Our plant glues sawn dies onto copper lead frames ahead of the curing ovens.
We need an automatic epoxy die bonder for this work, 300 machines a year.

1. Wafers: 200 mm, sawn, on tape in film frames (bore 250, outside 296, across flats 276, 1.2 mm thick), from 13-slot cassettes of 296 x 280 x 160 mm. Reach every die, correct a skew of 8° either way, and spread the dies by at least 4% before picking.
2. Dies: about 1 mm square and 0.7 mm thick.
3. Lead frames: 230 x 70 x 0.2 mm, with 18 x 4 sites at 12 x 14 mm pitch. They arrive in magazines or loose in stacks of 200. The track must also open for frames 25 to 100 mm wide.
4. Finished frames leave in magazines that fit oven places of 270 x 90 x 135 mm and hold at least 16 frames.
5. Silver epoxy comes in 10 mL Luer syringes. One site takes up to 1.5 s to dispense.
6. Output: 4,000 dies an hour, placed within 25 µm and 1°.
7. Bond force: 0.5 to 20 N, with the full force held for 0.1 s.
8. Operators change magazines standing, while the machine runs. Set-down heights are 700 to 1,250 mm. Nothing within reach there may push with more than 150 N.
9. Outside size, closed and with its screen and signal light: at most 2,200 wide, 1,500 deep and 2,600 mm high. Mass: at most 1,400 kg.
10. Supplies: 220 V single phase, at most 1,500 VA, and air at 5 bar through an 8 mm tube. There is no house vacuum.
11. Clean room at 20 to 25 °C. Nothing may shed onto the wafer.

**Design reasoning**

I start with time. 4,000 dies an hour is 0.9 s a die, so a frame of 72 sites has 65 s. One dispenser at 1.5 s a site needs 108 s. Two need 54 s, so I take two, 100 mm apart. Each serves nine columns. Half a frame is 9 x 12 = 108 mm, and the ±10 mm cross slides make up the difference.

**Wafer under the track**

The wafer moves and the bond head only shuttles. If the table stood beside the track, the distance from pick to bond would be at least half the travel, plus the frame carrier's radius, plus half a lead frame: 104 + 172 + 35 = 311 mm. I put the wafer under the track instead. The tape lies at 958 mm, the frame lids end at 955, and the track bed's underside is at 966, about 7 mm over the wafer's top. Pick to bond is then 165 mm. The price is that the film frame can be changed only with the table fully forward, because the lids rise 19 mm.

The table travels 208 mm along each axis on ball screws and turns ±10° on a slim bearing. The tape is pulled over a 240 mm ring, 10.3 mm down to the frame. Over the ring's rounded edge its radius of 125 mm becomes about 118 + 2.1 + 10.7 = 130.8 mm, a stretch of 4.6%. I estimate the pull at 550 N, and two self-locking jacks give 800 N. A needle of 0.7 mm lifts the die through a vacuum cap that stands inside the ring.

**What holds the head still**

The bond motor pushes with up to 240 N, and I have 25 µm to spend. Suppose the head hung on two frame posts of 50 x 50 x 4 mm tube, 608 mm high and built in at both ends. They would move by 240 x 608³ / (12 x 210,000 x 2 x 261,500) = 0.04 mm, which is already too much. So the tube frame carries covers, services and magazine handlers, and the precise parts sit on a ribbed iron base 130 mm thick. A hollow iron bridge, 180 mm deep, stands on the base and carries the bond beam, cameras and dispensers. The force from collet to anvil closes through bridge and base and stays out of the tube frame. Dowels locate bridge and beam, one in a hole and one in a slot, so that the distance between them may scatter.

**The bond head**

I allow 0.22 s for each crossing of 165 mm, which peaks at 1.5 m/s. A ball screw of 20 mm lead would then turn at 4,500 rev/min, and one of 8 mm lead at 11,250, while small servo motors are usually rated for 3,000. I use an iron-core linear motor with a 0.1 µm scale. It is rated for 3 m/s, but the 48 V supply gives about half of that at best. Since that leaves no force at 1.5 m/s, the present winding misses the 0.22 s. The motor must get one of fewer turns; whether its drive can feed the higher current has to be worked out, and the 0.22 s are then to be tested.

A three-phase coil in a tube of magnets makes the vertical stroke, because its current sets the force directly. It gives 8 N continuously and 24 N at peak. A balance spring holds the arm up without power. At bonding height it pulls about 5.8 N against an arm of about 4.2 N, so a bond of 20 N takes 21.6 N from the coil. Heat goes with the square: (21.6 / 8)² = 7.3, which allows full force for 14% of the time. The brief asks for 0.1 s in 0.9 s, or 11%. Light forces come from a small spring over the collet, preloaded to about 0.3 N.

**Frames of 0.2 mm**

A frame this thin cannot be pushed far, so two indexers on one rail grip it by its front edge. The input indexer presents it to the dispensers and brings it to the bond site. After the first columns the output indexer takes over, and the input one fetches the next frame. Suction anvils hold the frame flat at both sites. At the bond site a window clamp also presses between the rows, with tunnels 11 mm wide and 1.5 mm high over wet epoxy and dies. The rear guide moves on two actuators for frames 20 to 110 mm wide.

**Magazines within reach**

Each side has an elevator with a fork. It travels 310 mm, from 786 to 1,096 mm, which takes it under the lower deck and over the upper shelf at 1,089 mm. A suction picker serves loose stacks on the left. Hands reach the magazines, so the elevators' motors are chosen to stall early: 0.5 N m on a 20 mm lead gives 2π x 0.5 / 0.020 x 0.9 = 141 N. Where the track passes the cabinet wall, 8 mm stays open above the bed and 11 mm beside it. ISO 13857 asks for 100 mm behind a slot of 11 mm; the indexers' jaws come nearer, so it must be narrowed.

**Making 300 a year**

The frame is sawn S235 tube, welded first, then milled on its base seats, drilled and tapped from one datum. Most covers are 1.5 mm sheet, laser cut, bent and powder coated. Base, bridge and bond beam are grey iron castings. Their deep cells suit a pattern, and they need draft, 8 mm fillets and 5 mm of machining stock. Most brackets and slides are milled from 6061, the bond head's carriage and arm from 7075. Magazines have one section along their whole length but for their grip flutes, so they are extruded. The track's guides are nitrided steel, the anvils and jaws hardened stainless, because frames rub on them. Profile rails, actuators, cameras, valves, nearly all electrics and all motors but the bond head's vertical one are bought. A 60 W diaphragm pump supplies the vacuum.

**Assembly**

Weld, machine and coat the frame, then fit services and base. The ejector goes in before the wafer table, which surrounds it. Cassette lift, gripper and track follow, then bridge, bond head, optics and dispensers. The upper side panels slip over the track's ends, and the handlers bolt on outside. Hood, doors, screen and lower panels come last.

**Check against the brief**

1. Wafers: missed at the very edge. Skew is ±10°. At the full stretch of 4.6% the outermost dies would move from 99.5 to 104.1 mm, past the travel of 104. Stopping the jacks 0.6 mm short gives 4.2% and 103.7 mm, but the film frame's play of 0.75 mm either way can make that 104.4. Its slot must be closer or the travel longer. The pull, and whether the dies spread evenly, are to be tested. At 104 mm the ring clears the ejector by only 2.5 mm, so the controls must keep the table inside a circle. The corners of its square travel would collide.
2. Dies: the needle and the 0.6 mm collet tip suit them; picking is to be tested.
3. Frames: met for the track, 20 to 110 mm, and for stacks, with 250 frames taking 50 mm of the box's 75. Anvils, window, magazines, stack box and fork parts fit the 70 mm frame. Other widths need their own set.
4. Magazines: met, 240 x 78 x 120 mm with 20 slots.
5. Epoxy: met, two 10 mL syringes.
6. Output: missed with the bond motor's present winding, which leaves no force at the 1.5 m/s of a crossing; the drive for one of fewer turns has to be worked out. The output with it, and the accuracy, are to be tested. Two crossings take 0.44 s of the 0.9 s, which leaves 0.46 s for the strokes at wafer and frame, the pick and the press. Dispensing takes 54 s of each frame's 65 s and the first two columns' bonding 7 s, so under 4 s are left for 35 moves between sites and the frame change. Both are tight; the second may need a third dispenser or an earlier handover, which has to be worked out. Play in the collet's guide alone takes 8 µm at the tip. The bond camera's screw has 8 mm of lead, so each 0.1° of error in its motor adds 2 µm. From 20 to 25 °C, 165 mm of iron grow by 9 µm, which the cameras must correct.
7. Force: 20 N is met at peak, with 21.6 of 24 N. Held in every cycle, it overheats the coil: the press takes 21.6² x 0.1 / 0.9 = 52 of its 8² = 64 N², and the strokes about 14 more in the 0.36 s left. The coil needs more continuous force; its temperature is then to be tested. So is the control of 0.5 N.
8. Heights: met, 796 to 1,124 mm. Changing while the machine runs: missed at the left upper shelf, whose interlocked lid stops the drives. It must stop only the left handler, through a drive rack and contactors of its own; how long the frames on the track then last has to be worked out. Push: not shown for the forks' clamps and the long actuators of feeders and picker, whose 0.18 N m stay under 150 N only from 7 mm of lead; both have to be worked out. Sideways the elevators stall at 141 N, but at 157 N without screw losses, so the current needs a limit there too. Downwards about 5 kg of slider, fork and full magazine add nearly 50 N, so I limit the drive's current to 60% for that direction: 0.6 x 141 + 50 = 135 N. A hand also reaches the stack picker behind the lid, from the opening below, through the 120 mm between shelf and side wall. With 4 mm of lead its vertical screw could press with 250 N. It therefore has 8 mm, which halves the push to 125 N, or 133 N with the 0.8 kg of saddle, leg and cup bar; whether it sinks without power is to be tested. The other five short actuators lie level and need little force, so they are of the same kind.
9. Size: met, about 1,980 x 1,350 x 2,330 mm. Mass: met by estimate, 1,150 to 1,230 kg.
10. Supplies: about 1,300 VA by estimate, to be measured. The air inlet is met. Whether the pump's 30 l/min suffice is to be tested.
11. Cleanliness: missed at the bond head, which keeps a linked chain on top of its beam. A closed jacket must replace it, in a size still to be found for all its lines. The rest is to be tested: table drives lie below the wafer, and the indexers' cables run in closed jackets.

The model that follows doesn't yet have the left handler's own rack and contactors, the bond motor's winding of fewer turns, the bond head's closed jacket and stronger vertical coil, the reach for the outermost dies, and the narrower slots where the track passes the cabinet walls. I hold back its release for all six, and for the sums still open.

design.py (build123d, millimetres) builds the pieces and their assembly, and ends with product, the parts list, where each made piece names the folder of its shop programs. Part 1 of 11:

FILE: design.py
import math
from collections import Counter
from contextlib import contextmanager
from functools import cache
from typing import NamedTuple

from build123d import *


# Pieces of one module share that module's origin, which the module's sizes name.
# A size given to block(), pocket(), prism() or tube() is a length about the origin, or a pair (from, to).
RIGHT, REAR, UP = (1, 0, 0), (0, 1, 0), (0, 0, 1)
LEFT, FRONT, DOWN = (-1, 0, 0), (0, -1, 0), (0, 0, -1)
ORIGIN, HERE, BOTH = (0, 0, 0), Location(), (-1, 1)
CAP, BUTTON, SUNK, GRUB = "ISO4762", "ISO7380", "ISO10642", "ISO4026"
SCREW_NAMES = {CAP: "Cap screw", BUTTON: "Button screw", SUNK: "Countersunk screw", GRUB: "Set screw"}
PITCH = {2: 0.4, 3: 0.5, 4: 0.7, 5: 0.8, 6: 1, 8: 1.25, 10: 1.5, 12: 1.75}
CLEARANCE = {2: 2.4, 3: 3.4, 4: 4.5, 5: 5.5, 6: 6.6, 8: 9, 10: 11, 12: 13.5}
CAP_HEAD = {2: 3.8, 3: 5.5, 4: 7, 5: 8.5, 6: 10, 8: 13, 10: 16, 12: 18}
HEX_KEY = {2: 1.5, 3: 2.5, 4: 3, 5: 4, 6: 5, 8: 6, 10: 8, 12: 10}


def facing(point, way, x=None):
    """The place at point whose z axis runs along way."""
    return Location(Plane(point, z_dir=way, x_dir=x))


def grid(xs, ys, zs):
    xs, ys, zs = ([v] if isinstance(v, (int, float)) else v for v in (xs, ys, zs))
    return [(x, y, z) for x in xs for y in ys for z in zs]


def pair(apart, middle=0):
    return (middle - apart / 2, middle + apart / 2)


def row(pitch, count, middle=0):
    return [middle + pitch * (k - (count - 1) / 2) for k in range(count)]


def polar(radius, angle, about=(0, 0)):
    return (about[0] + radius * math.cos(math.radians(angle)), about[1] + radius * math.sin(math.radians(angle)))


def circle(d, angles, z):
    return [(*polar(d / 2, angle), z) for angle in angles]


class Screws(NamedTuple):
    """One screwed joint. The heads bear at seats, sink under the face; grip is the thickness that they clamp. On moving bodies they are set in thread locker."""

    size: int
    length: float
    grip: float
    seats: tuple
    sink: float
    head: str

    def at(self, *places):
        return self._replace(seats=tuple(place * seat for place in places for seat in self.seats))


def screws(size, length, grip, way, points, sink=0, head=CAP):
    return Screws(size, length, grip, tuple(facing(point, way) * Pos(0, 0, -sink) for point in points), sink, head)


class Guide(NamedTuple):
    """Catalogue sizes of a profile rail and its carriage."""

    width: float
    high: float
    pitch: float
    screw: int
    sink: float
    top: float
    gap: float
    block_w: float
    block_l: float
    steel_l: float
    holes: float
    deep: float


# ==================== Sizes

# Guides, motors, screws and cylinders at their catalogue sizes
MINI_12 = Guide(width=12, high=8, pitch=25, screw=3, sink=4.5, top=13, gap=3, block_w=27, block_l=45.4, steel_l=32.4, holes=20, deep=3.5)
MINI_15 = Guide(width=15, high=10, pitch=40, screw=3, sink=4.5, top=16, gap=4, block_w=32, block_l=58.8, steel_l=43.4, holes=25, deep=4)
RAIL_15 = Guide(width=15, high=15, pitch=60, screw=4, sink=5.3, top=28, gap=4.3, block_w=34, block_l=61.4, steel_l=39.4, holes=26, deep=5)
NEMA = {8: (20, 28, 16, 15, 4), 14: (35, 34, 26, 22, 8), 17: (42, 40, 31, 22, 5)}  # side, length, hole pitch, pilot, shaft
NEMA_23_SIDE, NEMA_23_BRAKE, NEMA_23_HOLES, NEMA_23_PILOT = 56, 35, 47.1, 38.1
LIFTS = {  # length of the motor, lead of its screw, rated and stalling force
    "Lift": (56, 4, 600, 1500),  # 1.2 N m, behind the interlocked doors
    "Elevator": (41, 20, 100, 140),  # 0.5 N m: within a hand's reach, so it stalls under 150 N; downwards, where the weight adds nearly 50 N, its drive's current is limited to 60%
}
ROTOR_STUB = 12  # length of an output that is drawn inside its motor
LEAD, NUT_FLANGE_T = 4, 8
NUT_SCREWS = screws(4, 16, NUT_FLANGE_T, UP, circle(29, (30, 150, 210, 330), NUT_FLANGE_T))
LIFT_NUT_SCREWS = {"Lift": NUT_SCREWS, "Elevator": NUT_SCREWS._replace(seats=NUT_SCREWS.seats[::2])}
COIL_CASE_D, COIL_CASE_L, COIL_D, COIL_L, COIL_STUD = 26, 40, 21, 34, 6
CYLINDER_SIDE, CYLINDER_L, CYLINDER_STROKE, CYLINDER_NOSE, CYLINDER_HOLES = 29, 32, 10, 3.5, ((-10, -10), (10, 10))
PEN_D, PEN_L, PEN_STROKE, PEN_NOSE, PEN_ROD_OUT = 12, 108, 75, 12, 14
SOLENOID_SIDE, SOLENOID_X, SOLENOID_SHAFT = 20, (9, 33), 4
SOLENOID_HOLES = grid(pair(14, sum(SOLENOID_X) / 2), 6, SOLENOID_SIDE / 2)
JAW_PAD, JAW_R, JAW_STEP_R = (12, 4, 1), 2.5, 0.5  # the pad; the radius in the jaws' inside corners, and at the foot of a step
CYLINDER_PORTS = [facing((CYLINDER_SIDE / 2, 0, z), RIGHT) for z in (6, CYLINDER_L - 6)]
PEN_PORTS = [facing((PEN_D / 2 - 0.5, 0, z), RIGHT) for z in (-6, 7 - PEN_L)]
PEN_SWITCH, PEN_SWITCH_Z = (6, 11, 20), (-24, -84)  # end sensors: width, reach from the axis, length; their places

# Sensors, fittings and drag chains. A sensor's origin is where its lock nut bears; z runs along its lead.
SENSORS = {  # thread, reach, length
    "Home switch": (8, 34, 45), "Deck sensor": (8, 3.5, 30), "Shelf sensor": (8, 19, 30), "Interlock switch": (12, 9, 45),
    "Track sensor": (8, 33.5, 45), "Frame sensor": (8, 11.5, 30),
}
AIR_TUBE, FITTING_D, FITTING_L, FITTING_STUD, FITTING_SEAT, ELBOW_AXIS = 4, 8, 16, 3, 4, 9.5
CHAIN, CHAIN_ROOM, CHAIN_R, CHAIN_PITCH = (28, 15), (20, 10), 48, 20  # width and height outside and inside, bend radius, link
CHAIN_HIGH, CHAIN_FLOOR = 2 * CHAIN_R + CHAIN[1], (CHAIN[1] - CHAIN_ROOM[1]) / 2
CHAIN_SPAN = CHAIN_HIGH + 1
CABLE_BAND, CABLE_BAND_ROOM = (16, 8), (12, 5.5)  # the indexers' cables run over the wafer in a closed jacket without links, which rolls like a chain and sheds nothing; the bond head's linked chain must still give way to one
CHAINS = {  # from the fixed end's screw to the bend and to the moving end's screw
    "Cross chain": (70, 20), "Lift chain": (116, 50), "Picker chain": (20, -175), "Table chain": (72, 0), "Bond chain": (135, 115), "Input cable band": (235, 115), "Output cable band": (90, -24),
}
CHAIN_SCREW = screws(4, 8, CHAIN_FLOOR, UP, [(0, 0, CHAIN_FLOOR)], head=BUTTON)
CHAIN_ARMS = {"Chain arm": (90, 64), "Short chain arm": (77, 26)}  # from the outer corner to the screws and to the middle of the chain
WAY_D, WAY_BORE, WAY_RIM = 32, 28, 3  # holes for the handlers' cables, their linings' bore and rim
BUFFER_STUD, DOWEL = 6, (8, 24)
DOWEL_SLOT, DOWEL_DEEP = (12, 8.02), DOWEL[1] / 2 + 2  # of two dowels one slips into a hole of this width, the other into a slot that points at the first
POST, POST_STUD, POST_GROOVE = (4, 16), 5, 12  # spring post: diameter and length, M3 stud, where the spring hangs
FLAT, BOND_PLAY, SLIT = 0.5, 0.04, 1.5  # depth of the flat on a motor's shaft; play of a seat for retaining compound; a clamp's slit
COILS = {"Collet spring": (0.4, 6.2, 8, 13), "Balance spring": (0.8, 9, 98, 94), "Return spring": (0.5, 6, 64, 43), "Window spring": (0.5, 6, 4, 12), "Needle spring": (0.6, 8.5, 7, 28)}  # wire, outer diameter, coils, free length
STOCK, DRAFT, CELL_DRAFT, CAST_R = 5, 1, 2, 8  # castings: machining stock, draft outside and in the cells, fillets

# Ball screw actuator: travel along x, origin under its body at the motor wall
SHORT_STAGE, LONG_STAGE = 120, 380  # strokes
STAGES = {SHORT_STAGE: (8, 60, 125), LONG_STAGE: (8, 60, 125)}  # lead, rated and stalling force: some of both work within a hand's reach, so they stall under 150 N
STAGE_W, STAGE_FLOOR, STAGE_WALL, STAGE_AXIS, STAGE_TOP, STAGE_HOME = 40, 10, 8, 39, 58, 35
SADDLE_L, SADDLE_HOLES, STAGE_FEET, STAGE_FOOT_IN = 52, (42, 28), 28, 16
STAGE_MOTOR_AT, STAGE_SCREW_D = facing((-STAGE_WALL, 0, STAGE_AXIS), RIGHT, REAR), 8

# Coil slide: travel along x, origin under the base at mid travel
SLIDE_STROKE, SLIDE_W, SLIDE_FLOOR, SLIDE_AXIS, SLIDE_TOP = 20, 36, 8, 27, 31
SLIDE_RAIL, SLIDE_TABLE, SLIDE_WALL, SLIDE_END = 70, 50, (77, 83), (-42, -39)
RUBBER_BUFFER, COIL_BUFFER = (3, 10, 4), (COIL_D + 1, COIL_CASE_D, 2)  # on the end wall and on the coil's case: the table meets them at the ends of its stroke
SLIDE_SCREWS = screws(4, 10, 3.5, UP, grid(0, pair(26), SLIDE_FLOOR), sink=4.5)
SLIDE_LOAD = Pos(0, 0, SLIDE_TOP) * Rot(0, 0, 90)  # where a second slide sits across the table
SLIDE_CASE_AT = facing((SLIDE_WALL[0], 0, SLIDE_AXIS), LEFT, REAR)
SLIDE_POSTS = {side: [facing((x, side * SLIDE_W / 2, 26), (0, side, 0)) for x in (-19, sum(SLIDE_WALL) / 2)] for side in BOTH}  # on the table and on the wall

# Rod slide: travel along z, origin on the foot between the rods, spine at +y
SHORT_RODS, LONG_RODS = 265, 405  # from foot to head
ROD_D, ROD_PLAY, ROD_THREAD, RODS_APART, ROD_SEAT, ROD_HOME = 16, 0.04, (6, 16), 100, 6, 40
ROD_BLOCK, ROD_FOOT_T, ROD_HEAD_T = (140, 60), 20, 15
SLIDER_L, SLIDER_Y, SLIDER_HOLES, BALL_BUSH_D = 70, (-36, 24), (54, 40), 28
ROD_BUFFERS = (5, 20)  # at the foot and at the head
SPINE_Y = (30, 40)
ROD_FOOT_SCREWS = screws(6, 20, 7.5, DOWN, grid(pair(RODS_APART), 0, -ROD_FOOT_T), sink=6.5)
ROD_HEAD_SCREWS = screws(6, 20, ROD_HEAD_T - ROD_SEAT, UP, grid(pair(RODS_APART), 0, ROD_HEAD_T))
ROD_MOTOR_SCREWS = screws(4, 12, 5, UP, grid(pair(NEMA_23_HOLES), pair(NEMA_23_HOLES), ROD_HEAD_T + 5))
ROD_STAND_SCREWS = screws(6, 20, 9, UP, grid(*map(pair, SLIDER_HOLES), 0), sink=11)
SPINE_SCREWS = screws(6, 20, 3.5, REAR, grid(pair(110), SPINE_Y[1], 0), sink=6.5)
SPINE_MOUNT_SCREWS = screws(6, 20, 10, FRONT, grid(pair(168), SPINE_Y[0], (0, 95)))
HOME_SWITCH_AT, SEAT_GRIP, BUSH_GRIP = Pos(38, -20, ROD_HEAD_T), 0.02, 0.03  # on the head; interference of the pins and of the bushes


def rail_holes(g, length):
    return row(g.pitch, int((length - 12) // g.pitch) + 1)


def rail_screws(g, length):
    holes = rail_holes(g, length)  # long miniature rails, and those of the coil slides, take a screw in every other hole
    if len(holes) > 8 or length == SLIDE_RAIL:
        holes = [x for x in holes if (len(holes) - 1 - round(2 * abs(x) / g.pitch)) % 4 == 0]
    return screws(g.screw, 10 if g.screw == 3 else 16, g.high - g.sink, UP, grid(holes, 0, g.high), sink=g.sink)


def carriage_screws(g, plate, length):
    grip = min(length - g.screw, plate)
    return screws(g.screw, length, grip, UP, grid(pair(g.holes), pair(g.holes), g.top + plate), sink=plate - grip)


def motor_screws(frame, wall):
    size, deep, sink = (2, 2, 1) if frame == 8 else (3, 4, 0)
    return screws(size, wall - sink + deep, wall - sink, UP, grid(pair(NEMA[frame][2]), pair(NEMA[frame][2]), wall), sink=sink)


def coil_case_screws(wall):
    return screws(3, wall + 4, wall, DOWN, grid(pair(16), 0, -wall))


def cylinder_screws(length, plate, front=False, sink=0):
    z, way = (CYLINDER_L + plate, UP) if front else (-plate, DOWN)
    return screws(4, length, plate - sink, way, [(x, y, z) for x, y in CYLINDER_HOLES], sink=sink)


def stage_screws(stroke):
    ends = (STAGE_FOOT_IN, stroke + 2 * STAGE_HOME - STAGE_FOOT_IN)
    return screws(4, 12, 5.5, UP, grid(ends, pair(STAGE_FEET), STAGE_FLOOR), sink=4.5)


def saddle_screws(plate, length, sink=0):
    return screws(4, length, plate - sink, UP, grid(*map(pair, SADDLE_HOLES), STAGE_TOP + plate), sink=sink)


def diagonal(joint):
    """Two of four screws, for a light load."""
    return joint._replace(seats=joint.seats[::3])


def chain_end(name):
    """The screw of a drag chain's moving end, in the chain's frame."""
    return CHAIN_SCREW.at(facing((CHAINS[name][1], 0, CHAIN_SPAN), DOWN))


def chain_arm_screws(name):
    return screws(4, 10, BRACKET_T, LEFT, grid(-BRACKET_T, pair(20), -CHAIN_ARMS[name][0]))


def short_arm_at(chain, side):
    """The arm that draws a chain from that side, in the chain's frame."""
    return Pos(CHAINS[chain][1], side * CHAIN_ARMS["Short chain arm"][1], CHAIN_SPAN + BRACKET_T) * Rot(0, 0, 90 * side)


def studs(size, length, places):
    """The studs of bought pieces that stand at these places."""
    return Screws(size, length, 0, tuple(places), 0, GRUB)


def saddle_at(position):
    return Pos(STAGE_HOME + position, 0, 0)


# Cabinet: origin on the floor, in the middle of the pillars' front plane
HALF, DEPTH, DARK_HALF, PROUD = 560, 1260, 420, 30
SKIRT, WAIST, HOOD_SEAM, SHOULDER, ROOF, CROWN = 130, 777, 1097, 1290, 1540, 1580
SLOPE = 35  # of the shoulders and the loader's lid
SLOPE_Y = (ROOF - SHOULDER) / math.tan(math.radians(SLOPE))
SHEET, SEAM = 1.5, 2
TRACK_Y, TRACK_Z = 730, 1000  # front edge and underside of the lead frame
PICK_X, PICK_Y, DECK_Z, WAFER_Z = 150, 600, 778, 958  # the needle's axis, the base's top, the tape's underside

# Frame. Its seats are milled and all its screw holes drilled and tapped after welding, from one datum.
TUBE, WIDE_TUBE, TUBE_WALL, WIDE_WALL = 50, 100, 4, 5
FLOOR_RAIL_WALL, WAIST_WALL, BEARER_WALL = 5, 6, 10  # as thick as the screws that are tapped into them
FRAME_HALF, FRAME_Z, FRAME_WAIST, FRAME_TOP = HALF - SHEET, 134, 692, CROWN - SHEET - TUBE
POST_X, POST_Y = FRAME_HALF - TUBE / 2, (SHEET + TUBE / 2, DEPTH - SHEET - TUBE / 2)
SIDE_RAIL_L, CROSS_RAIL_L, FLOOR_RAIL_L = DEPTH - 2 * (SHEET + TUBE), 2 * (FRAME_HALF - TUBE), 2 * (FRAME_HALF - WIDE_TUBE)
FRONT_POST_TOP, RAFTER_RISE, RIDGE_L = 1280, 245, 830
TOP_RAIL_Y = (SHEET + TUBE + RAFTER_RISE / math.tan(math.radians(SLOPE)), DEPTH - SHEET - TUBE)
BEARER_Y, BEARER_TOP, RIDGE_Y = (430, 1140), 642, (605, 1180)
BASE_SEAT, SEAT_STOCK = (980, 60, 6), 4  # a strip on each bearer; both are milled to one plane
JAMB_X, JAMB_T, JAMB_W, JAMB_TOP = DARK_HALF + 1 + SHEET, 8, 45, 1190
HANGER_X, HANGER_W = 406, 25
STRUT_FOOT = (150, 1305)  # y and z of the hood struts' lower pins
FOOT_X, FOOT_Y, FOOT_D, FOOT_PLATE, FOOT_PLATE_T = 478, (105, 1190), 135, (150, (-56, 185)), 20
CASTOR_OFF, CASTOR_HIGH, CASTOR_WHEEL, CASTOR_STEM = 140, 104, 75, (16, 18)
WAY_Y, WAY_Z, VENT_D, ROOF_WAY = 680, 738, 7, 14  # where the handlers' cables pass the side walls; vents of closed tubes; cable holes in the roof
MEMBERS = {
    "Side sill": [Pos(side * (FRAME_HALF - WIDE_TUBE / 2), DEPTH / 2, FRAME_Z + TUBE / 2) * Rot(0, 90 - 90 * side, 0) for side in BOTH],
    "Floor rail": [Pos(0, y, FRAME_Z + TUBE / 2) for y in (POST_Y[0] + TUBE, BEARER_Y[0] + TUBE / 2)],
    "Waist rail": [Pos(side * POST_X, DEPTH / 2, FRAME_WAIST - WIDE_TUBE / 2) * Rot(0, 0, 90 - 90 * side) for side in BOTH],
    "Bearer": [Pos(0, y, BEARER_TOP - TUBE / 2) for y in BEARER_Y],
    "Front rail": [Pos(0, POST_Y[0] + TUBE, FRAME_WAIST - TUBE / 2)],
    "Front post": [Pos(side * POST_X, POST_Y[0], FRAME_Z) * Rot(0, 0, 90 - 90 * side) for side in BOTH],
    "Rear post": [Pos(side * POST_X, POST_Y[1], FRAME_Z) * Rot(0, 0, 90 - 90 * side) for side in BOTH],
    "Rear rail": [Pos(0, POST_Y[1], z - TUBE / 2) for z in (FRAME_Z + TUBE, FRAME_WAIST, FRAME_TOP)],
    "Top rail": [Pos(side * POST_X, sum(TOP_RAIL_Y) / 2, FRAME_TOP - WIDE_TUBE / 2) * Rot(0, 0, 90 - 90 * side) for side in BOTH],
    "Roof rail": [Pos(0, RIDGE_Y[0], FRAME_TOP - TUBE / 2)],
    "Hinge beam": [Pos(0, RIDGE_Y[0], FRAME_TOP + TUBE / 2)],
    "Tower beam": [Pos(0, RIDGE_Y[1], FRAME_TOP + TUBE / 2)],
    "Door jamb": [Pos(side * (JAMB_X + JAMB_T / 2), SHEET + TUBE - JAMB_W / 2, FRAME_Z) for side in BOTH],
}
FEET = [Pos(side * FOOT_X, y, 0) * Rot(0, 0, turn) for side in BOTH for y, turn in zip(FOOT_Y, (0, 180))]
CASTOR_AT = Pos(0, CASTOR_OFF, FRAME_Z - FOOT_PLATE_T)

# Pillars, shoulders and panels
BAND, INNER_BAND, PILLAR_IN, PANEL_LIP = 57, 45, DARK_HALF + 1, 15
PANEL_Y, PANEL_SEAM, REAR_SEAM = (BAND + SEAM, DEPTH - BAND - SEAM), 663, 667
PILLAR_Z = (SKIRT, WAIST - SEAM)
PILLAR_AT = Pos(0, 0, sum(PILLAR_Z) / 2)
FLIP = Rot(0, 180, 0)
VENT_Z, VENT_SLOT, VENT_PITCH, VENT_COUNT = (373, 435), (42, 5), 12, 73
SIDE_PULLS = (pair(540, DEPTH / 2), 520)
TRACK_SLOT, TONGUE_SLOT = ((725, 868), (997, 1008)), ((732, 851), (985, 1000))  # y and z: the track fills the way through each side wall but for 8, which stops a finger
SENSOR_HOLE = 20  # round the input shelf's sensor
ROOF_Y = (554, 1225)
FAN_X, FAN_Z, FAN_CUT = pair(500), 470, 124
INLETS = {"Mains inlet": (-340, 240), "Air inlet": (340, 240), "Main switch": (0, 540)}  # x and z in the rear panel
MAINS_INLET, MAINS_PINS = (22, 29, 24, 14), (2.5, 12, 10)  # thread, rim, height and depth; diameter, length and circle
LOWER_PANELS = [Pos(side * HALF, DEPTH / 2, 0) * Rot(0, 0, 90 - 90 * side) for side in BOTH]


def cover_screws(way, points):
    return screws(4, 8, SHEET, way, points, head=BUTTON)


def side_screws(points):
    """Cover screws at (y, z), on the right and on the left."""
    return {side: cover_screws((side, 0, 0), [(side * HALF, y, z) for y, z in points]) for side in BOTH}


PILLAR_SCREWS = side_screws([(y, z) for y in POST_Y for z in pair(400, sum(PILLAR_Z) / 2)])
SHOULDER_SCREWS = side_screws([(y, z) for y in POST_Y for z in (900, 1240)])
UPPER_PANEL_SCREWS = side_screws([(y, 676) for y in pair(1040, DEPTH / 2)] + [(y, 1455) for y in pair(700, sum(TOP_RAIL_Y) / 2)])
LOWER_PANEL_SCREWS = cover_screws(RIGHT, grid(0, pair(1040), (FRAME_Z + TUBE / 2, 630)))
REAR_LOWER_SCREWS = cover_screws(REAR, grid(pair(760), DEPTH, (FRAME_Z + 13, FRAME_WAIST - 37)))
REAR_UPPER_SCREWS = cover_screws(REAR, grid(pair(760), DEPTH, (FRAME_WAIST - 13, FRAME_TOP - 37)))
ROOF_SCREWS = cover_screws(UP, grid(pair(560), RIDGE_Y[1], CROWN))

# Doors, hinges, pulls
DOOR_HALF, DOOR_Z = PILLAR_IN + SHEET, (SKIRT, HOOD_SEAM - SEAM)
HINGE_L, HINGE_LEAF, HINGE_T, HINGE_AXIS, HINGE_HOLES = 60, 22, 2, 4, (40, 15)
DOOR_PIVOT, DOOR_OPEN = (PILLAR_IN + HINGE_T, -4.5), 95
DOOR_HINGES = {side: [facing((side * (PILLAR_IN - HINGE_T), DOOR_PIVOT[1], z), (side, 0, 0), (0, 0, -side)) for z in (250, 980)] for side in BOTH}
DOOR_HINGE_SCREWS = screws(4, 10, HINGE_T + SHEET, DOWN, grid(pair(HINGE_HOLES[0]), HINGE_HOLES[1], 0), head=BUTTON)
PULL_RIM, PULL_CUT, PULL_GRIP, PULL_DEEP = (52, 116), (42, 106), (31, 99), 18
DOOR_PULL, LOCK = (134, 930), (48, WAIST)  # x and z
TONGUE, KEEPER_X, DOOR_LAP = (18, 34, 3), (16, 22), 14  # the lock's tongue: width, reach, thickness; the left door's lip behind the right one
CATCH_X, CATCH_Z, CATCH_L = 60, FRAME_WAIST - 30, TUBE + PROUD
CATCH_STUDS = screws(6, 6, 0, FRONT, grid(pair(2 * CATCH_X), SHEET + TUBE, CATCH_Z))
STAY_D, STAY_BEND, STAY_RISE, STAY_L, STAY_LEGS, STAY_HOLE = 6, 12, 13, 280, (TUBE - TUBE_WALL, 12), 6.2  # a wire hooked into the front rail and the door
STAY_FOOT, STAY_SLOT_Y, STAY_RAIL = (298, 64), -14, ((14, 274), 25, 15)

# Hood
HOOD_R, HOOD_CROWN_Y, HOOD_BAR_T, CHEEK_T, PANE_T, HOOD_RIM = 680, 520, 10, 4, 4, 30
HOOD_CENTRE = (HOOD_CROWN_Y, CROWN - HOOD_R)
HOOD_SWEEP = math.degrees(math.acos(-(HOOD_CROWN_Y + PROUD) / HOOD_R))  # where the arc meets the fascia
FASCIA_Z = (HOOD_SEAM + SEAM, polar(HOOD_R, HOOD_SWEEP, HOOD_CENTRE)[1])
HOOD_GAP, REST_T = 3, 14  # the gap to each shoulder is twice what the welded frame may stray on that side
HOOD_IN, HOOD_REAR = PILLAR_IN - HOOD_GAP - CHEEK_T, ROOF_Y[0] - 2 * SEAM
HOOD_PIVOT, HOOD_STRUT = (ROOF_Y[0] - SEAM, CROWN + HINGE_AXIS), (380, 1520)
HOOD_HINGES = [Pos(x, HOOD_PIVOT[0], CROWN) for x in pair(560)]
HOOD_HINGE_SCREWS = screws(4, 10, HINGE_T, UP, grid(pair(HINGE_HOLES[0]), -HINGE_HOLES[1], HINGE_T), head=BUTTON)
LEAF_SCREWS = {side: screws(4, 10, HINGE_T + SHEET, UP, grid(pair(HINGE_HOLES[0]), side * HINGE_HOLES[1], HINGE_T), head=BUTTON) for side in BOTH}
REST_SCREWS = {side: screws(4, 16, 7.5 + SHEET, (-side, 0, 0), grid(side * (PILLAR_IN - REST_T), (16, 34), FASCIA_Z[0] - 10), sink=REST_T - 7.5) for side in BOTH}
INTERLOCK_T = 4  # the right rest's screws carry the interlock's plate
INTERLOCK_AT = facing((PILLAR_IN - REST_T - INTERLOCK_T, 25, FASCIA_Z[0] + 19), LEFT, UP)
INTERLOCK_SCREWS = screws(4, 25, INTERLOCK_T + REST_T + SHEET, LEFT, grid(INTERLOCK_AT.position.X, (16, 34), FASCIA_Z[0] - 10))
STRUT_L, STRUT_STROKE, STRUT_EYE, STRUT_TUBE = 485, 200, 10, 262
STRUT_BOSS, STRUT_THREAD, STRUT_PAD = (6, 16, 8), 11, (6.6, 100, 4)
HANDLE_HIGH, HANDLE_BOW, HANDLE_EDGE, HOOD_HANDLE, LID_HANDLE = 14, 30, 2, 312, 194
HOOD_HANDLE_AT = Pos(0, -PROUD, 1125)

# Controls on the left pillar, monitor, tower
STRIP_X, STRIP_Z, STRIP_W = -473, (1028, 1236), 36
LARGE_BUTTONS, SMALL_BUTTONS, SOCKETS = (1208, 1164, 1120), (1088, 1058), (pair(28, STRIP_X - 4), 1253)
STOP_AT = Pos(-(HALF + PILLAR_IN) / 2, 0, SHOULDER) * Rot(SLOPE, 0, 0) * Pos(0, 192, 0)
MONITOR_POST, MONITOR_ARM, ARM_Z = (380, RIDGE_Y[0]), 400, (25, 91)
MONITOR, MONITOR_Z = (456, 24, 276), 42
SCREEN, SCREEN_Z, SCREEN_ROOM = (430, 243), 3.5, 1.2
MONITOR_KEY, MONITOR_KEYS = (10, 0.6, 4), (row(20, 5, 160), -129)  # a key on the lower bezel; their x and z
MONITOR_AT = Pos(*MONITOR_POST, CROWN)
MONITOR_FOOT_SCREWS = screws(5, 20, 4 + SHEET, UP, grid(pair(44), pair(60), 4))
VESA_SCREWS = screws(4, 10, 4, REAR, grid(pair(100), -30, pair(100, MONITOR_Z + MONITOR[2] / 2)))  # VESA 100
TOWER, TOWER_D, TOWER_TUBE, TOWER_BASE, TOWER_LAMP = (-376, 1165), 56, 448, 80, 71
TOWER_AT, TOWER_TOP, TOWER_SEAM = Pos(*TOWER, CROWN), TOWER_TUBE + TOWER_BASE + 3 * TOWER_LAMP, pair(3, TOWER_TUBE + 24)
TOWER_SCREWS = screws(4, 10, 4 + SHEET, UP, circle(40, (90, 210, 330), 4), head=BUTTON)


def handle_screws(length):
    return screws(4, 6, SHEET, REAR, grid(pair(length - 44), SHEET, 0), head=BUTTON)


def shoulder_line(inset, front=0):
    """Where the slope, set in by inset, meets a front face and the roof."""
    rise, shift = math.tan(math.radians(SLOPE)), inset * math.tan(math.radians(SLOPE / 2))
    top = (SLOPE_Y + shift, ROOF - inset)
    return [(front + inset, top[1] - rise * (top[0] - front - inset)), top]


# Magazine handlers: origin on the floor under the magazines' middle
HANDLER_X = {-1: -705, 1: 718}
CHASSIS_X, CHASSIS_Y, CHASSIS_T = (-195, 160), (156, 1084), 20
CHASSIS_TOP = FRAME_WAIST + CHASSIS_T
CHASSIS_AT = {side: Pos(0, 0, FRAME_WAIST + CHASSIS_T / 2) * Rot(0, 90 - 90 * side, 0) for side in BOTH}
CHASSIS_SCREWS = {side: screws(6, 30, CHASSIS_T, UP, grid(side * POST_X - HANDLER_X[side], row(260, 4, DEPTH / 2), CHASSIS_TOP)) for side in BOTH}
SLAT_PITCH, SLAT_W, SLAT_T, SLATS_Y = 57, 16, 4, (156, 718)
DECK_WAY, DECK_GUIDE, DECK_FLARE = 241, (10, 6), (25, 4)  # the magazine's way between two guides; their width and height; their lead-in
SLATS_W = DECK_WAY + 2 * DECK_GUIDE[0]
STANDOFF_L = {-1: 80, 1: 100}
STANDOFFS = grid(pair(4 * SLAT_PITCH), 168, 0) + grid(pair(2 * SLAT_PITCH) + pair(4 * SLAT_PITCH), 600, 0)
SLAT_SCREWS = screws(5, 12, SLAT_T, UP, STANDOFFS, head=SUNK).at(Pos(0, 0, SLAT_T))
FEEDER_AT, FINGER_T = Pos(0, 205, CHASSIS_TOP) * Rot(0, 0, 90), 3
FINGER_SCREWS = screws(4, 10, FINGER_T, UP, [(x, y, STAGE_TOP + FINGER_T) for x, y in zip(*map(pair, SADDLE_HOLES))])
SHELF_Z, SHELF_T, SHELF_SKIRT, SHELF_CHEEK_T, CHEEKS_APART, CHEEK_LEG = 1089, 3, 72, 10, 278, (460, 630)
CHEEK_SCREWS = screws(6, 30, CHASSIS_T, DOWN, grid(0, pair(120, sum(CHEEK_LEG) / 2), FRAME_WAIST))
CHEEKS = [Pos(x, 0, 0) for x in pair(CHEEKS_APART)]
SHELF_SCREWS = screws(4, 10, SHELF_T, UP, grid(0, 200, SHELF_Z), head=BUTTON)
TINE_SLOTS, SHELF_SLOTS = (620, SLATS_Y[1] + 10), (338, 560)  # open for the fork; closed, in the output shelf
SHELF_WINDOW, SHELF_WINDOWS_Y = (50, 60), pair(110, sum(SHELF_SLOTS) / 2)  # between those slots
FENCE_Y, FENCE = (340, 710), (20, 14)
FENCE_SCREWS = screws(5, 30, FENCE[1] + SHELF_T, UP, grid(0, pair(260, sum(FENCE_Y) / 2), SHELF_Z + FENCE[1]), head=BUTTON)
LEAD_FRAME, MAGAZINE, SLOT_PITCH, SLOT_COUNT, FIRST_SLOT = (230, 70, 0.2), (240, 78, 120), 5, 20, 12
PAD_PITCH, PAD_COUNT = (12, 14), (18, 4)  # of the lead frame, along and across
PAD_ROWS = row(PAD_PITCH[1], PAD_COUNT[1], LEAD_FRAME[1] / 2)
FRAME_WIDTHS = (20, 110)
DECK_SENSOR_AT, SHELF_SENSOR_AT = facing((0, WAY_Y, 0), DOWN), facing((SHELF_CHEEK_T / 2, 0, FENCE[1] / 2), RIGHT, REAR)  # on the slats and on a fence
SHELF_GROMMET = (14, 10)  # hole and bore

# Elevators: origin on the fork's top, under the lift's axis
FORK_Z, FORK_T, FORK_BACK_T, FORK_UNDER_SLIDER, TINE_W = TRACK_Z - FIRST_SLOT, 10, 12, 62, 24
FORK_BACK = SLIDER_Y[0] - FORK_BACK_T
FORK_MIDDLE = FORK_BACK - MAGAZINE[1] / 2
LIFT_Y = TRACK_Y + LEAD_FRAME[1] / 2 - FORK_MIDDLE
CROSS_SLIDE_AT = facing((0, 716, CHASSIS_TOP + SPINE_Y[1]), REAR, RIGHT)
LIFT_AT = Pos(0, LIFT_Y, CHASSIS_TOP + SPINE_Y[1] - SLIDER_Y[0] + ROD_FOOT_T)
PAD_T, PAD_OUT, FORK_HEAD_T = 5, 8, 8
HEAD_WAY, PUSHER_WAY = (LEAD_FRAME[1] + 2, 2), (PEN_STROKE + 5, 10, 4.5)  # on the fork's head: width between its ribs and their height; the pusher's groove
FORK_HEAD = MAGAZINE[2] + PAD_T + PAD_OUT + CYLINDER_NOSE + CYLINDER_L
PAD_CYLINDER_AT = facing((0, FORK_MIDDLE, FORK_HEAD), DOWN, RIGHT)
FORK_BACK_SCREWS = diagonal(screws(6, 20, FORK_BACK_T - 6.5, FRONT, grid(pair(SLIDER_HOLES[0]), FORK_BACK, pair(SLIDER_HOLES[1], FORK_UNDER_SLIDER)), sink=6.5))
FORK_SCREWS = screws(5, 20, FORK_T - 5.5, DOWN, grid(pair(150), FORK_BACK + FORK_BACK_T / 2, -FORK_T), sink=5.5)
FORK_HEAD_SCREWS = screws(4, 12, FORK_HEAD_T - 4.5, UP, grid(pair(80), FORK_BACK + FORK_BACK_T / 2, FORK_HEAD + FORK_HEAD_T + HEAD_WAY[1]), sink=4.5 + HEAD_WAY[1])
PAD_SCREW = screws(4, 10, PAD_T - 2.5, DOWN, [ORIGIN], sink=2.5, head=BUTTON)
BRACKET_T, BRACKET_X = 2, (ROD_BLOCK[0] / 2, 122)
CROSS_CHAIN_AT = Pos(109, LIFT_Y + 40, CHASSIS_TOP) * Rot(0, 0, 90)  # in the handler's frame
LIFT_CHAIN_AT = facing((92, SLIDER_Y[0] + CHAIN_SPAN, 302.5), FRONT, UP)  # this and the bracket in the lift's frame
BRACKET_Z = (CHASSIS_TOP + CHAIN_SPAN - LIFT_AT.position.Z, 320)
BRACKET_SCREWS = screws(4, 10, BRACKET_T, RIGHT, grid(BRACKET_X[0] + BRACKET_T, sum(SPINE_Y) / 2, (60, 280)))

# Unloader covers
UNLOADER_X, UNLOADER_Y = (HALF + SEAM, 900), (150, 1090)
COVER_SPACER = 18
TRAY_Z = {side: (FRAME_WAIST - COVER_SPACER - SHEET, CHASSIS_TOP + STANDOFF_L[side] + SLAT_T) for side in BOTH}
TRAY_SCREWS = screws(5, 30, COVER_SPACER + SHEET, DOWN, grid(pair(220), (260, 1020), TRAY_Z[1][0]), head=BUTTON)
HOUSING_Y, HOUSING_BROW, HOUSING_TOP, HOUSING_BEVEL = 725, (1277, 1328), 1346, 40
UNLOADER_WINDOW = ((785, 945), (1075, 1270))
SKIRT_END, MOUSE_TRAY, MOUSE_TRAY_T = 550, (215, 108, 18), 2.5
MOUSE_TRAY_AT = Pos(UNLOADER_X[0] + MOUSE_TRAY[0] / 2, UNLOADER_Y[0], 1039)
MOUSE_TRAY_SCREWS = screws(4, 10, MOUSE_TRAY_T + SHELF_T, FRONT, grid(pair(140), -MOUSE_TRAY_T, -12.5), head=BUTTON)
UNLOADER_STAY, CLINCH_HOLE = ((790, 1060), 24), 5.4  # span and depth of the roof's flange against the cabinet
UNLOADER_STAY_SCREWS = screws(4, 8, SHEET, RIGHT, grid(HALF + SHEET, pair(200, sum(UNLOADER_STAY[0]) / 2), HOUSING_TOP - 15), head=BUTTON)

# Loader covers
LOADER_X, LOADER_Y = (-970, -HALF - 3), (60, 1090)
LOADER_BAND, LID_LIP, LID_PIVOT = (990, 1064), 16, (422, ROOF + HINGE_AXIS)
GUSSET = ((160, LOADER_BAND[0]), (318, TRAY_Z[-1][1]))
LOADER_WINDOW = ((460, 900), (TRAY_Z[-1][1] + 6, 1180))
LEDGE_HOLE, BAND_HOLE = (32, (-915, 200)), (11, (85, 1048))  # diameter and place: in the ledge; in the side wall, behind the band
PANE_LAP, SIDE_PANE_T = 12, 3
LID_HINGES = [Pos(x, LID_PIVOT[0], ROOF) for x in pair(260, sum(LOADER_X) / 2)]
LID_HANDLE_AT = Pos(sum(LOADER_X) / 2, LOADER_Y[0], 1093)
LID_STRUT_X, LID_STRUT_FOOT, LID_STRUT = LOADER_X[0] + SHEET + STRUT_PAD[2] + STRUT_BOSS[2] + STRUT_EYE / 2, (350, 1440), (90, 1170)
LID_BAR = (380, 20, 4)
LOADER_STAY = ((670, 1060), 100)
LOADER_STAY_SCREWS = screws(4, 8, 2 * SHEET, LEFT, grid(-HALF - SHEET, pair(220, sum(TOP_RAIL_Y) / 2), 1455), head=BUTTON)
BAND_TAB = 50  # the band's inner end is folded back and screwed to the cabinet
BAND_SCREWS = screws(4, 8, SHEET, LEFT, grid(-HALF - SHEET, LOADER_Y[0] + BAND_TAB - 15, pair(30, sum(LOADER_BAND) / 2)), head=BUTTON)
CLINCHED_SCREWS = {-1: BAND_SCREWS, 1: UNLOADER_STAY_SCREWS}
LID_RETURN, WELD_NUT = 32, (20, 6)  # the lid's lower lip, which the interlock senses; the interlock's nut
LID_INTERLOCK_AT = facing((-640, LOADER_Y[0] + 24, LOADER_BAND[1] - SHEET - WELD_NUT[1]), DOWN)

# Stack loader and frame pusher, in the left handler's frame
STACK_Y, STACK_FLOOR, STACK_HIGH, STACK_GUIDES, CUP_Z, CUP_L = 405, 35, 50, 110, 1222, 14
PICKER_POST_X, PICKER_POST_Y, PICKER_BEAM_Z, PICKER_OUT = (-146, -134), (728, 900), 1385, 365
PICKER_Y_AT = facing((PICKER_POST_X[1], STACK_Y + PICKER_OUT + STAGE_HOME, PICKER_BEAM_Z), RIGHT, FRONT)
ADAPTER_T, ADAPTER_RISE, PICKER_LEG_T, PICKER_BAR, PICKER_POST_TOP = 12, 90, 12, (176, 30, 16), PICKER_BEAM_Z + 22
PICKER_Z_AT = Pos(0, 0, STAGE_TOP + ADAPTER_T) * Rot(0, 0, 90) * Pos(-ADAPTER_RISE, 0, 0)  # on the saddle of the first stage
PICKER_SADDLE_Z = PICKER_BEAM_Z + ADAPTER_RISE - STAGE_HOME - 20
CUP_X, PICKER_BAR_AT = row(4 * PAD_PITCH[0], 4), Pos(HANDLER_X[-1], STACK_Y, CUP_Z + CUP_L)  # the cups seal between the lead frame's slots; in the cabinet's frame
PUSHER_AT = facing((PICKER_POST_X[0], TRACK_Y + FRAME_WIDTHS[0] / 2, TRACK_Z + LEAD_FRAME[2] / 2), RIGHT, REAR)  # in line with the narrowest frame
PUSHER_TIP = (8, 10, 3)  # diameter, length, half the width of its V
PICKER_POST_SCREWS = screws(6, 30, CHASSIS_T, DOWN, grid(sum(PICKER_POST_X) / 2, row(65, 3, sum(PICKER_POST_Y) / 2), FRAME_WAIST))
STACK_BOX_SCREWS = screws(4, 12, SHELF_T, DOWN, grid(pair(160), STACK_Y, SHELF_Z - SHELF_T))
STACK_RELIEF, STACK_CORNERS = 13, grid(pair(LEAD_FRAME[0] - 8), pair(LEAD_FRAME[1] - 8), STACK_FLOOR)
PICKER_BAR_SCREWS = screws(4, 25, PICKER_BAR[2] - 4.5, DOWN, grid(0, pair(18), 0), sink=4.5)
PICKER_PORT, GALLERY = facing((-PICKER_BAR[0] / 2, 0, 10), LEFT, UP), (4.2, PICKER_BAR[0] / 2 + CUP_X[-1] + 4)
PICKER_CHAIN_AT = Pos(sum(PICKER_POST_X) / 2, STACK_Y - CHAINS["Picker chain"][1], PICKER_POST_TOP) * Rot(0, 0, 90)
CHAIN_ARM_AT = Pos(PICKER_POST_X[1] + STAGE_TOP, STACK_Y, PICKER_POST_TOP + CHAIN_SPAN + BRACKET_T)  # its outer corner, over the adapter's back

# Base and bridge: origin on the base's top
DECK = Pos(0, 0, DECK_Z)
BASE_W, BASE_Y, BASE_T, BASE_SKIN, BASE_RIB, BASE_FOOT = 1000, (370, 1200), DECK_Z - BEARER_TOP - BASE_SEAT[2], 30, 18, (72, 82)
BASE_CELLS = ((-488, -240, 40, 270, 488), (382, 510, 720, 990, 1188))  # middles of the walls and ribs
BASE_SCREWS = screws(10, 130, BASE_T + BASE_SEAT[2] - 18, UP, grid(pair(900), BEARER_Y, 0), sink=18)
DECK_WAYS, DECK_WAY_D = {"left": (-360, 930), "right": (360, 930), "front": (-360, 610)}, 70  # cable ways
DECK_EYES, BRIDGE_DOWELS = grid(pair(860), (545, 945), 0), grid(pair(660), 1150, 0)
BRIDGE_W, BRIDGE_Y, BRIDGE_TOP, BRIDGE_WALL = 880, (1000, 1180), 1250, 25
BRIDGE_GATE = (360, 210)
BRIDGE_POCKETS = [(pair(110, 100), BRIDGE_Y, pair(100, 305)), *((pair(180, side * 310), (1046, BRIDGE_Y[1]), pair(40, BRIDGE_WALL + 20)) for side in BOTH)]  # window, screws' seats
BRIDGE_SCREWS = screws(12, 45, BRIDGE_WALL, UP, grid(pair(760), 1060, BRIDGE_WALL) + grid(pair(480), 1150, BRIDGE_WALL))
TOE = (30, 20)  # length and height of the toes by which piers and stands are bolted down

# Wafer table: origin on the base's top, on the needle's axis
TABLE_AT = Pos(PICK_X, PICK_Y, DECK_Z)
TAPE_Z, TABLE_TRAVEL, TABLE_TURN = WAFER_Z - DECK_Z, 208, 20
TABLE_RAIL, TABLE_GAUGE, TABLE_BLOCKS, TABLE_T, TABLE_SIDE = 400, 300, pair(120), 18, 360
TABLE_TIER = RAIL_15.top + TABLE_T
X_RAILS = [Pos(0, y, 0) for y in pair(TABLE_GAUGE)]
Y_RAILS = [Pos(x, 0, TABLE_TIER) * Rot(0, 0, 90) for x in pair(TABLE_GAUGE)]
TABLE_SCREWS = carriage_screws(RAIL_15, TABLE_T, 16).at(*(Pos(x, 0, 0) for x in TABLE_BLOCKS))
DRIVE_SIDE, DRIVE_REACH, DRIVE_X, DRIVE_THREAD, NUT_BLOCK_L = 44, 25, (135, 200), (-123, 137), 30
SCREW_BEARING_SEAT, SCREW_BEARING_X, RING_NUT = 22, (4, 18), (18, 24, 5)  # H7; from the bracket's face; a ring nut M24 x 1 clamps the outer rings
# The nut and its block run square onto polyurethane rings about the screw. A crash at full speed and peak force squeezes them by 1.8 at most; the expander ring is 2.5 from the ejector.
NUT_BUFFER = (13, 21, DRIVE_X[0] - (TABLE_TRAVEL + NUT_BLOCK_L) / 2 - NUT_FLANGE_T)
TABLE_STOP, TABLE_STOP_X = (44, 30, 35), -(TABLE_TRAVEL + NUT_BLOCK_L) / 2 - ROD_BUFFERS[0]
TABLE_STOP_SCREWS = screws(8, 35, TABLE_STOP[2] - 14, UP, grid(pair(24, TABLE_STOP_X - TABLE_STOP[0] / 2), 0, TABLE_STOP[2] - DRIVE_SIDE / 2), sink=14)
X_DRIVE = Pos(0, TABLE_RAIL / 2 + 5 + DRIVE_REACH, DRIVE_SIDE / 2)
Y_DRIVE = Pos(-TABLE_SIDE / 2 - DRIVE_REACH, 0, TABLE_TIER + DRIVE_SIDE / 2) * Rot(0, 0, 90)
DRIVE_SCREWS = screws(4, 50, DRIVE_SIDE - 4.5, UP, grid((DRIVE_X[0] + 8, DRIVE_X[1] - 18), pair(34), DRIVE_SIDE / 2), sink=4.5)
NUT_BLOCK_SCREWS = screws(5, 55, DRIVE_REACH + 20, REAR, grid(pair(18), 20, 17))
DRIVE_NUT_AT, SERVO_AT = facing((NUT_BLOCK_L / 2, 0, 0), RIGHT, REAR), facing((DRIVE_X[1], 0, 0), LEFT, REAR)
SERVO_SCREWS = screws(4, 12, 5, DOWN, circle(46, (45, 225), -5))
TURN_BEARING = (254, 279.4, 12.7)  # both thin rings slip onto their seats and are bonded, so that it keeps the preload that it was made with
TABLE_TOP = 2 * TABLE_TIER
RING_BORE, RING_D, ROTOR_PULLEY, ROTOR_D, ROTOR_TOP = 230, 240, 290, 350, TABLE_TOP + 24
TURN_PULLEY, TURN_APART, TURN_ANGLE, TURN_WALL = 21, 228, -26, 6
ROTOR_TEETH, ROTOR_BELT_Z = 183, (TABLE_TOP + 2, TABLE_TOP + 14)
GAP_DEEP, GAP_R, TIP_R, FLANK = 2.2, 1.6, 0.5, 6  # HTD 5M: a gap's depth, the radii of its root and of the teeth's tips, the flanks' angle
TAKE_UP = 2  # the turn motor slides so far along x to tension its belt
TURN_RELIEF = (52, 4)  # width and depth of the way in the X plate over which that motor travels
TURN_MOTOR_AT = Pos(*polar(TURN_APART, TURN_ANGLE), TABLE_TOP - TURN_WALL)
GUARD_R, GUARD_L, GUARD_HIGH, GUARD_ROOF, GUARD_GAP = (16, 27), 66, 22, 2, 2  # inside and outside, about the motor's shaft; the gap to the rotor
TURN_MOTOR_SCREWS = screws(3, 10, TURN_WALL, UP, grid(-NEMA[17][2] / 2, pair(NEMA[17][2]), TURN_WALL))
GUARD_SCREWS = screws(3, 25, 21, UP, grid(NEMA[17][2] / 2, pair(NEMA[17][2]), TURN_WALL + GUARD_HIGH), sink=7)  # they go on into the motor
X_CHAIN_AT, Y_CHAIN_AT = Pos(-212, 320, 0), Pos(265, TURN_MOTOR_AT.position.Y, TABLE_TIER) * Rot(0, 0, -90)
TABLE_ARM_AT = short_arm_at("Table chain", -1)
RING_SCREWS = screws(4, 12, 6, UP, circle(256, range(30, 360, 120), ROTOR_TOP + 6))
FILM_FRAME, TAPE_T, WAFER = (250, 296, 276, 1.2), 0.1, (200, 0.725)  # film frame 200: bore, outside, flats, thickness
CARRIER_DOWN, RELEASE, CARRIER_T, CARRIER_D, CARRIER_BORE = 13, 19, 10, 344, 252
CARRIER_RIB, JACK_THREAD = (268, 20), 12  # diameter and depth of the rib under the carrier, which takes the lids' moment
CARRIER_TOP = TAPE_Z - CARRIER_DOWN
FRAME_SLOT, FRAME_SLOT_HIGH, FRAME_SLOT_L, FRAME_SLOT_FLARE = 277.5, 4, 150, 16  # frame slots 200, flared at both ends
TAPE_WAY, GRIPPER_WAY, FRAME_LID_L, FRAME_LID_T = (260, 2.5), 72, 300, 6  # the ways between the ledges and between the lids
EXPANSION, FRAME_LID_TOP = CARRIER_DOWN - FRAME_SLOT_HIGH + FILM_FRAME[3] + TAPE_T, CARRIER_TOP + FRAME_SLOT_HIGH + FRAME_LID_T
FRAME_LID_SCREWS = screws(4, 16, FRAME_LID_T, UP, grid(146, pair(148), FRAME_LID_TOP), head=SUNK)
HALF_TURNS = [HERE, Rot(0, 0, 180)]
GUIDE_POSTS, POST_BUSH = circle(318, range(45, 360, 90), ROTOR_TOP), (8.04, 15, 45)
POST_POSITION = 0.04  # the seats of the posts, and those of their bushes, are each cut in one set-up and held within this zone
JACK_AT, JACK_SIDE, JACK_HIGH = Pos(154, 0, ROTOR_TOP), NEMA[14][0], 40
TAPE_PULL = 550  # N, at 5.4% of stretch

JACK_SCREWS = screws(3, 10, 4, UP, grid(0, pair(JACK_SIDE + 10), 4))
JACK_TOP_SCREW = screws(4, 30, CARRIER_T + FRAME_SLOT_HIGH + FRAME_LID_T, UP, [(0, 0, FRAME_LID_TOP - ROTOR_TOP)], head=SUNK)

# Ejector, in the table's frame
EJECTOR_CAP_D, EJECTOR_CAP_L, EJECTOR_STEM_D, EJECTOR_FLUTES = 14, 24, 16, 30
CAP_HOLES = [ORIGIN, *circle(3.6, range(0, 360, 60), 0), *circle(7.4, range(0, 360, 45), 0)]
EJECTOR_WELL, EJECTOR_FLANGE, EJECTOR_SLEEVE, NEEDLE_LIFT = 130, (160, 10), (40, 72), 3
EJECTOR_SCREWS = screws(5, 20, EJECTOR_FLANGE[1], UP, circle(146, range(60, 360, 120), EJECTOR_FLANGE[1]))
EJECTOR_LIFT_AT = facing((42, 0, 0), DOWN, FRONT)
YOKE_Z = (-CYLINDER_L - CYLINDER_NOSE - 8, -CYLINDER_L - CYLINDER_NOSE)
YOKE_SCREWS = screws(3, 25, 13, UP, circle(34, (60, 180, 300), YOKE_Z[1] + 5))
YOKE_ROD_SCREW = screws(4, 16, 8, DOWN, [(EJECTOR_LIFT_AT.position.X, 0, YOKE_Z[0])])
NEEDLE_SPRING_L, NEEDLE_COLLAR = 16, (6, 12, 3)  # the collar stops the rod on the yoke and on the stem
NEEDLE_COIL_Z, NEEDLE_COLLAR_Z, NEEDLE_L = YOKE_Z[0] - NEEDLE_SPRING_L, YOKE_Z[1] - NEEDLE_LIFT - NEEDLE_COLLAR[2], 17
NEEDLE_CASE_AT = Pos(0, 0, NEEDLE_COIL_Z - 52)
NEEDLE_D, NEEDLE_HOLE, NEEDLE_SEAT, NEEDLE_TIP = 0.7, 0.75, 8, TAPE_Z - 0.2
NEEDLE_SCREW = screws(2, 2, 0, RIGHT, [(NEEDLE_D / 2 + 2, 0, NEEDLE_TIP - NEEDLE_L + 2.5)], head=GRUB)
STEM_BORE, STEM_TOP, CAP_THREAD = 7, TAPE_Z - EJECTOR_CAP_L, (12, 8, 0.75)  # diameter, length, pitch
STEM_PORT = facing((0.5 - EJECTOR_STEM_D / 2, 0, YOKE_Z[1] + 18), LEFT, FRONT)
ROD_SEAL, CAP_SEAL = (6, 1.5), (11, 1)  # O-rings: the sliding one is squeezed by an eighth, the cap's by a fifth
CAP_LEAD_IN, CAP_GROOVE = (1, 20), 1.5  # length and angle of the cone that takes the cap's O-ring in (ISO 3601-2); the width of its groove
CAP_GLAND = (CAP_SEAL[0] + 1.6 * CAP_SEAL[1], CAP_LEAD_IN[0] + CAP_GROOVE)  # bore and depth
ROD_BUSH, CAP_BUSH_Z, CAP_CHAMBER, ROD_FLAT = (6, 10, 8), -21.5, 9.8, (0.8, 18)  # a second bush centres the needle in the cap; vacuum passes it on a flat

# Cassette lift and wafer gripper
CASSETTE_LIFT_AT, CASSETTE_DOWN = Pos(PICK_X, BASE_Y[0] - SPINE_Y[1], DECK_Z - ROD_FOOT_T) * Rot(0, 180, 0), 60
EXCHANGE_Z = WAFER_Z - CARRIER_DOWN + RELEASE  # the film frame slides at this height, at which the gripper clears the dies by 3.7
CASSETTE_AT = Pos(PICK_X, 164, EXCHANGE_Z - 70)
CASSETTE, CASSETTE_SLOTS, PLATFORM_T, RISER_T = (296, 280, 160), [20 + 10 * k for k in range(13)], 10, 12
RISER_Y = CASSETTE_LIFT_AT.position.Y + SLIDER_Y[0] - RISER_T - CASSETTE_AT.position.Y
RISER_Z = CASSETTE_LIFT_AT.position.Z - ROD_HOME - CASSETTE_DOWN - CASSETTE_AT.position.Z
RISER_SCREWS = screws(6, 20, RISER_T, FRONT, grid(pair(SLIDER_HOLES[0]), RISER_Y, pair(SLIDER_HOLES[1], RISER_Z)))
PLATFORM_SCREWS = screws(5, 20, PLATFORM_T - 5.5, UP, grid(row(45, 3), RISER_Y + RISER_T / 2, 0), sink=5.5)
GRIPPER_AT = Pos(PICK_X, 322, EXCHANGE_Z)  # the lower jaw's top, at the film frame's edge
GRIPPER_PIVOT, GRIPPER_ARM_Z, GRIPPER_OUT = (0, 13, 15), (25, 35), 50
GRIPPER_BITE, GRIPPER_CLEAR = 6, 4  # the jaws reach so far over the film frame, and back off so far from one that is centred on the table
GRIPPER_STAGE_AT = Pos(-230, 170, GRIPPER_AT.position.Z + GRIPPER_ARM_Z[0] - STAGE_TOP) * Rot(0, 0, 90)
GRIPPER_TRAVEL = [y + FILM_FRAME[2] / 2 - GRIPPER_AT.position.Y for y in (CASSETTE_AT.position.Y, PICK_Y - TABLE_TRAVEL / 2 + GRIPPER_BITE + GRIPPER_CLEAR)]
FRAME_SENSOR_AT = Pos(-40, 11, GRIPPER_ARM_Z[1])  # finds a film frame that is not home in the cassette or on the table
GRIPPER_STAND_AT, GRIPPER_LEG = Pos(GRIPPER_STAGE_AT.position.X, 0, DECK_Z), (420, 600)
GRIPPER_JAW_SCREWS = screws(3, 16, 10, UP, grid(pair(9), 21, GRIPPER_ARM_Z[1]))
GRIPPER_SOLENOID_SCREWS = screws(3, 25, SOLENOID_SIDE, DOWN, [(x, -y, -z) for x, y, z in SOLENOID_HOLES]).at(Pos(*GRIPPER_PIVOT))


def toe_screws(leg):
    return screws(8, 35, TOE[1], UP, grid(0, (leg[0] - TOE[0] + 13, leg[1] + TOE[0] - 13), TOE[1]))


# Track: origin under the lead frame's front edge, in the middle of the cabinet
TRACK_AT = Pos(0, TRACK_Y, TRACK_Z)
BED_L, BED_Y, BED_T, TONGUES = 1110, (-12, 130), 34, (-580, 593)
DISPENSE_X = -170
JAW_WAY, RAIL_LUG, RAIL_LUGS, FRONT_RAIL_Z = (8, 10), 16, (-547, PICK_X, 547), (-6, 3)
FRONT_RAIL_SCREWS = screws(3, 10, 5.5, UP, grid(RAIL_LUGS, -5, FRONT_RAIL_Z[1]), sink=3.5)
PIER_X, PIER_LEGS = (-475, -240, 475), ((722, 1080), (722, 860), (722, 1080))
BED_SCREWS = screws(6, 30, BED_T - 17, UP, grid(PIER_X, (16, 122), 0), sink=17)
ANVIL, ANVILS = (120, 104, 8), [Pos(x, 64, 0) for x in (DISPENSE_X, PICK_X)]
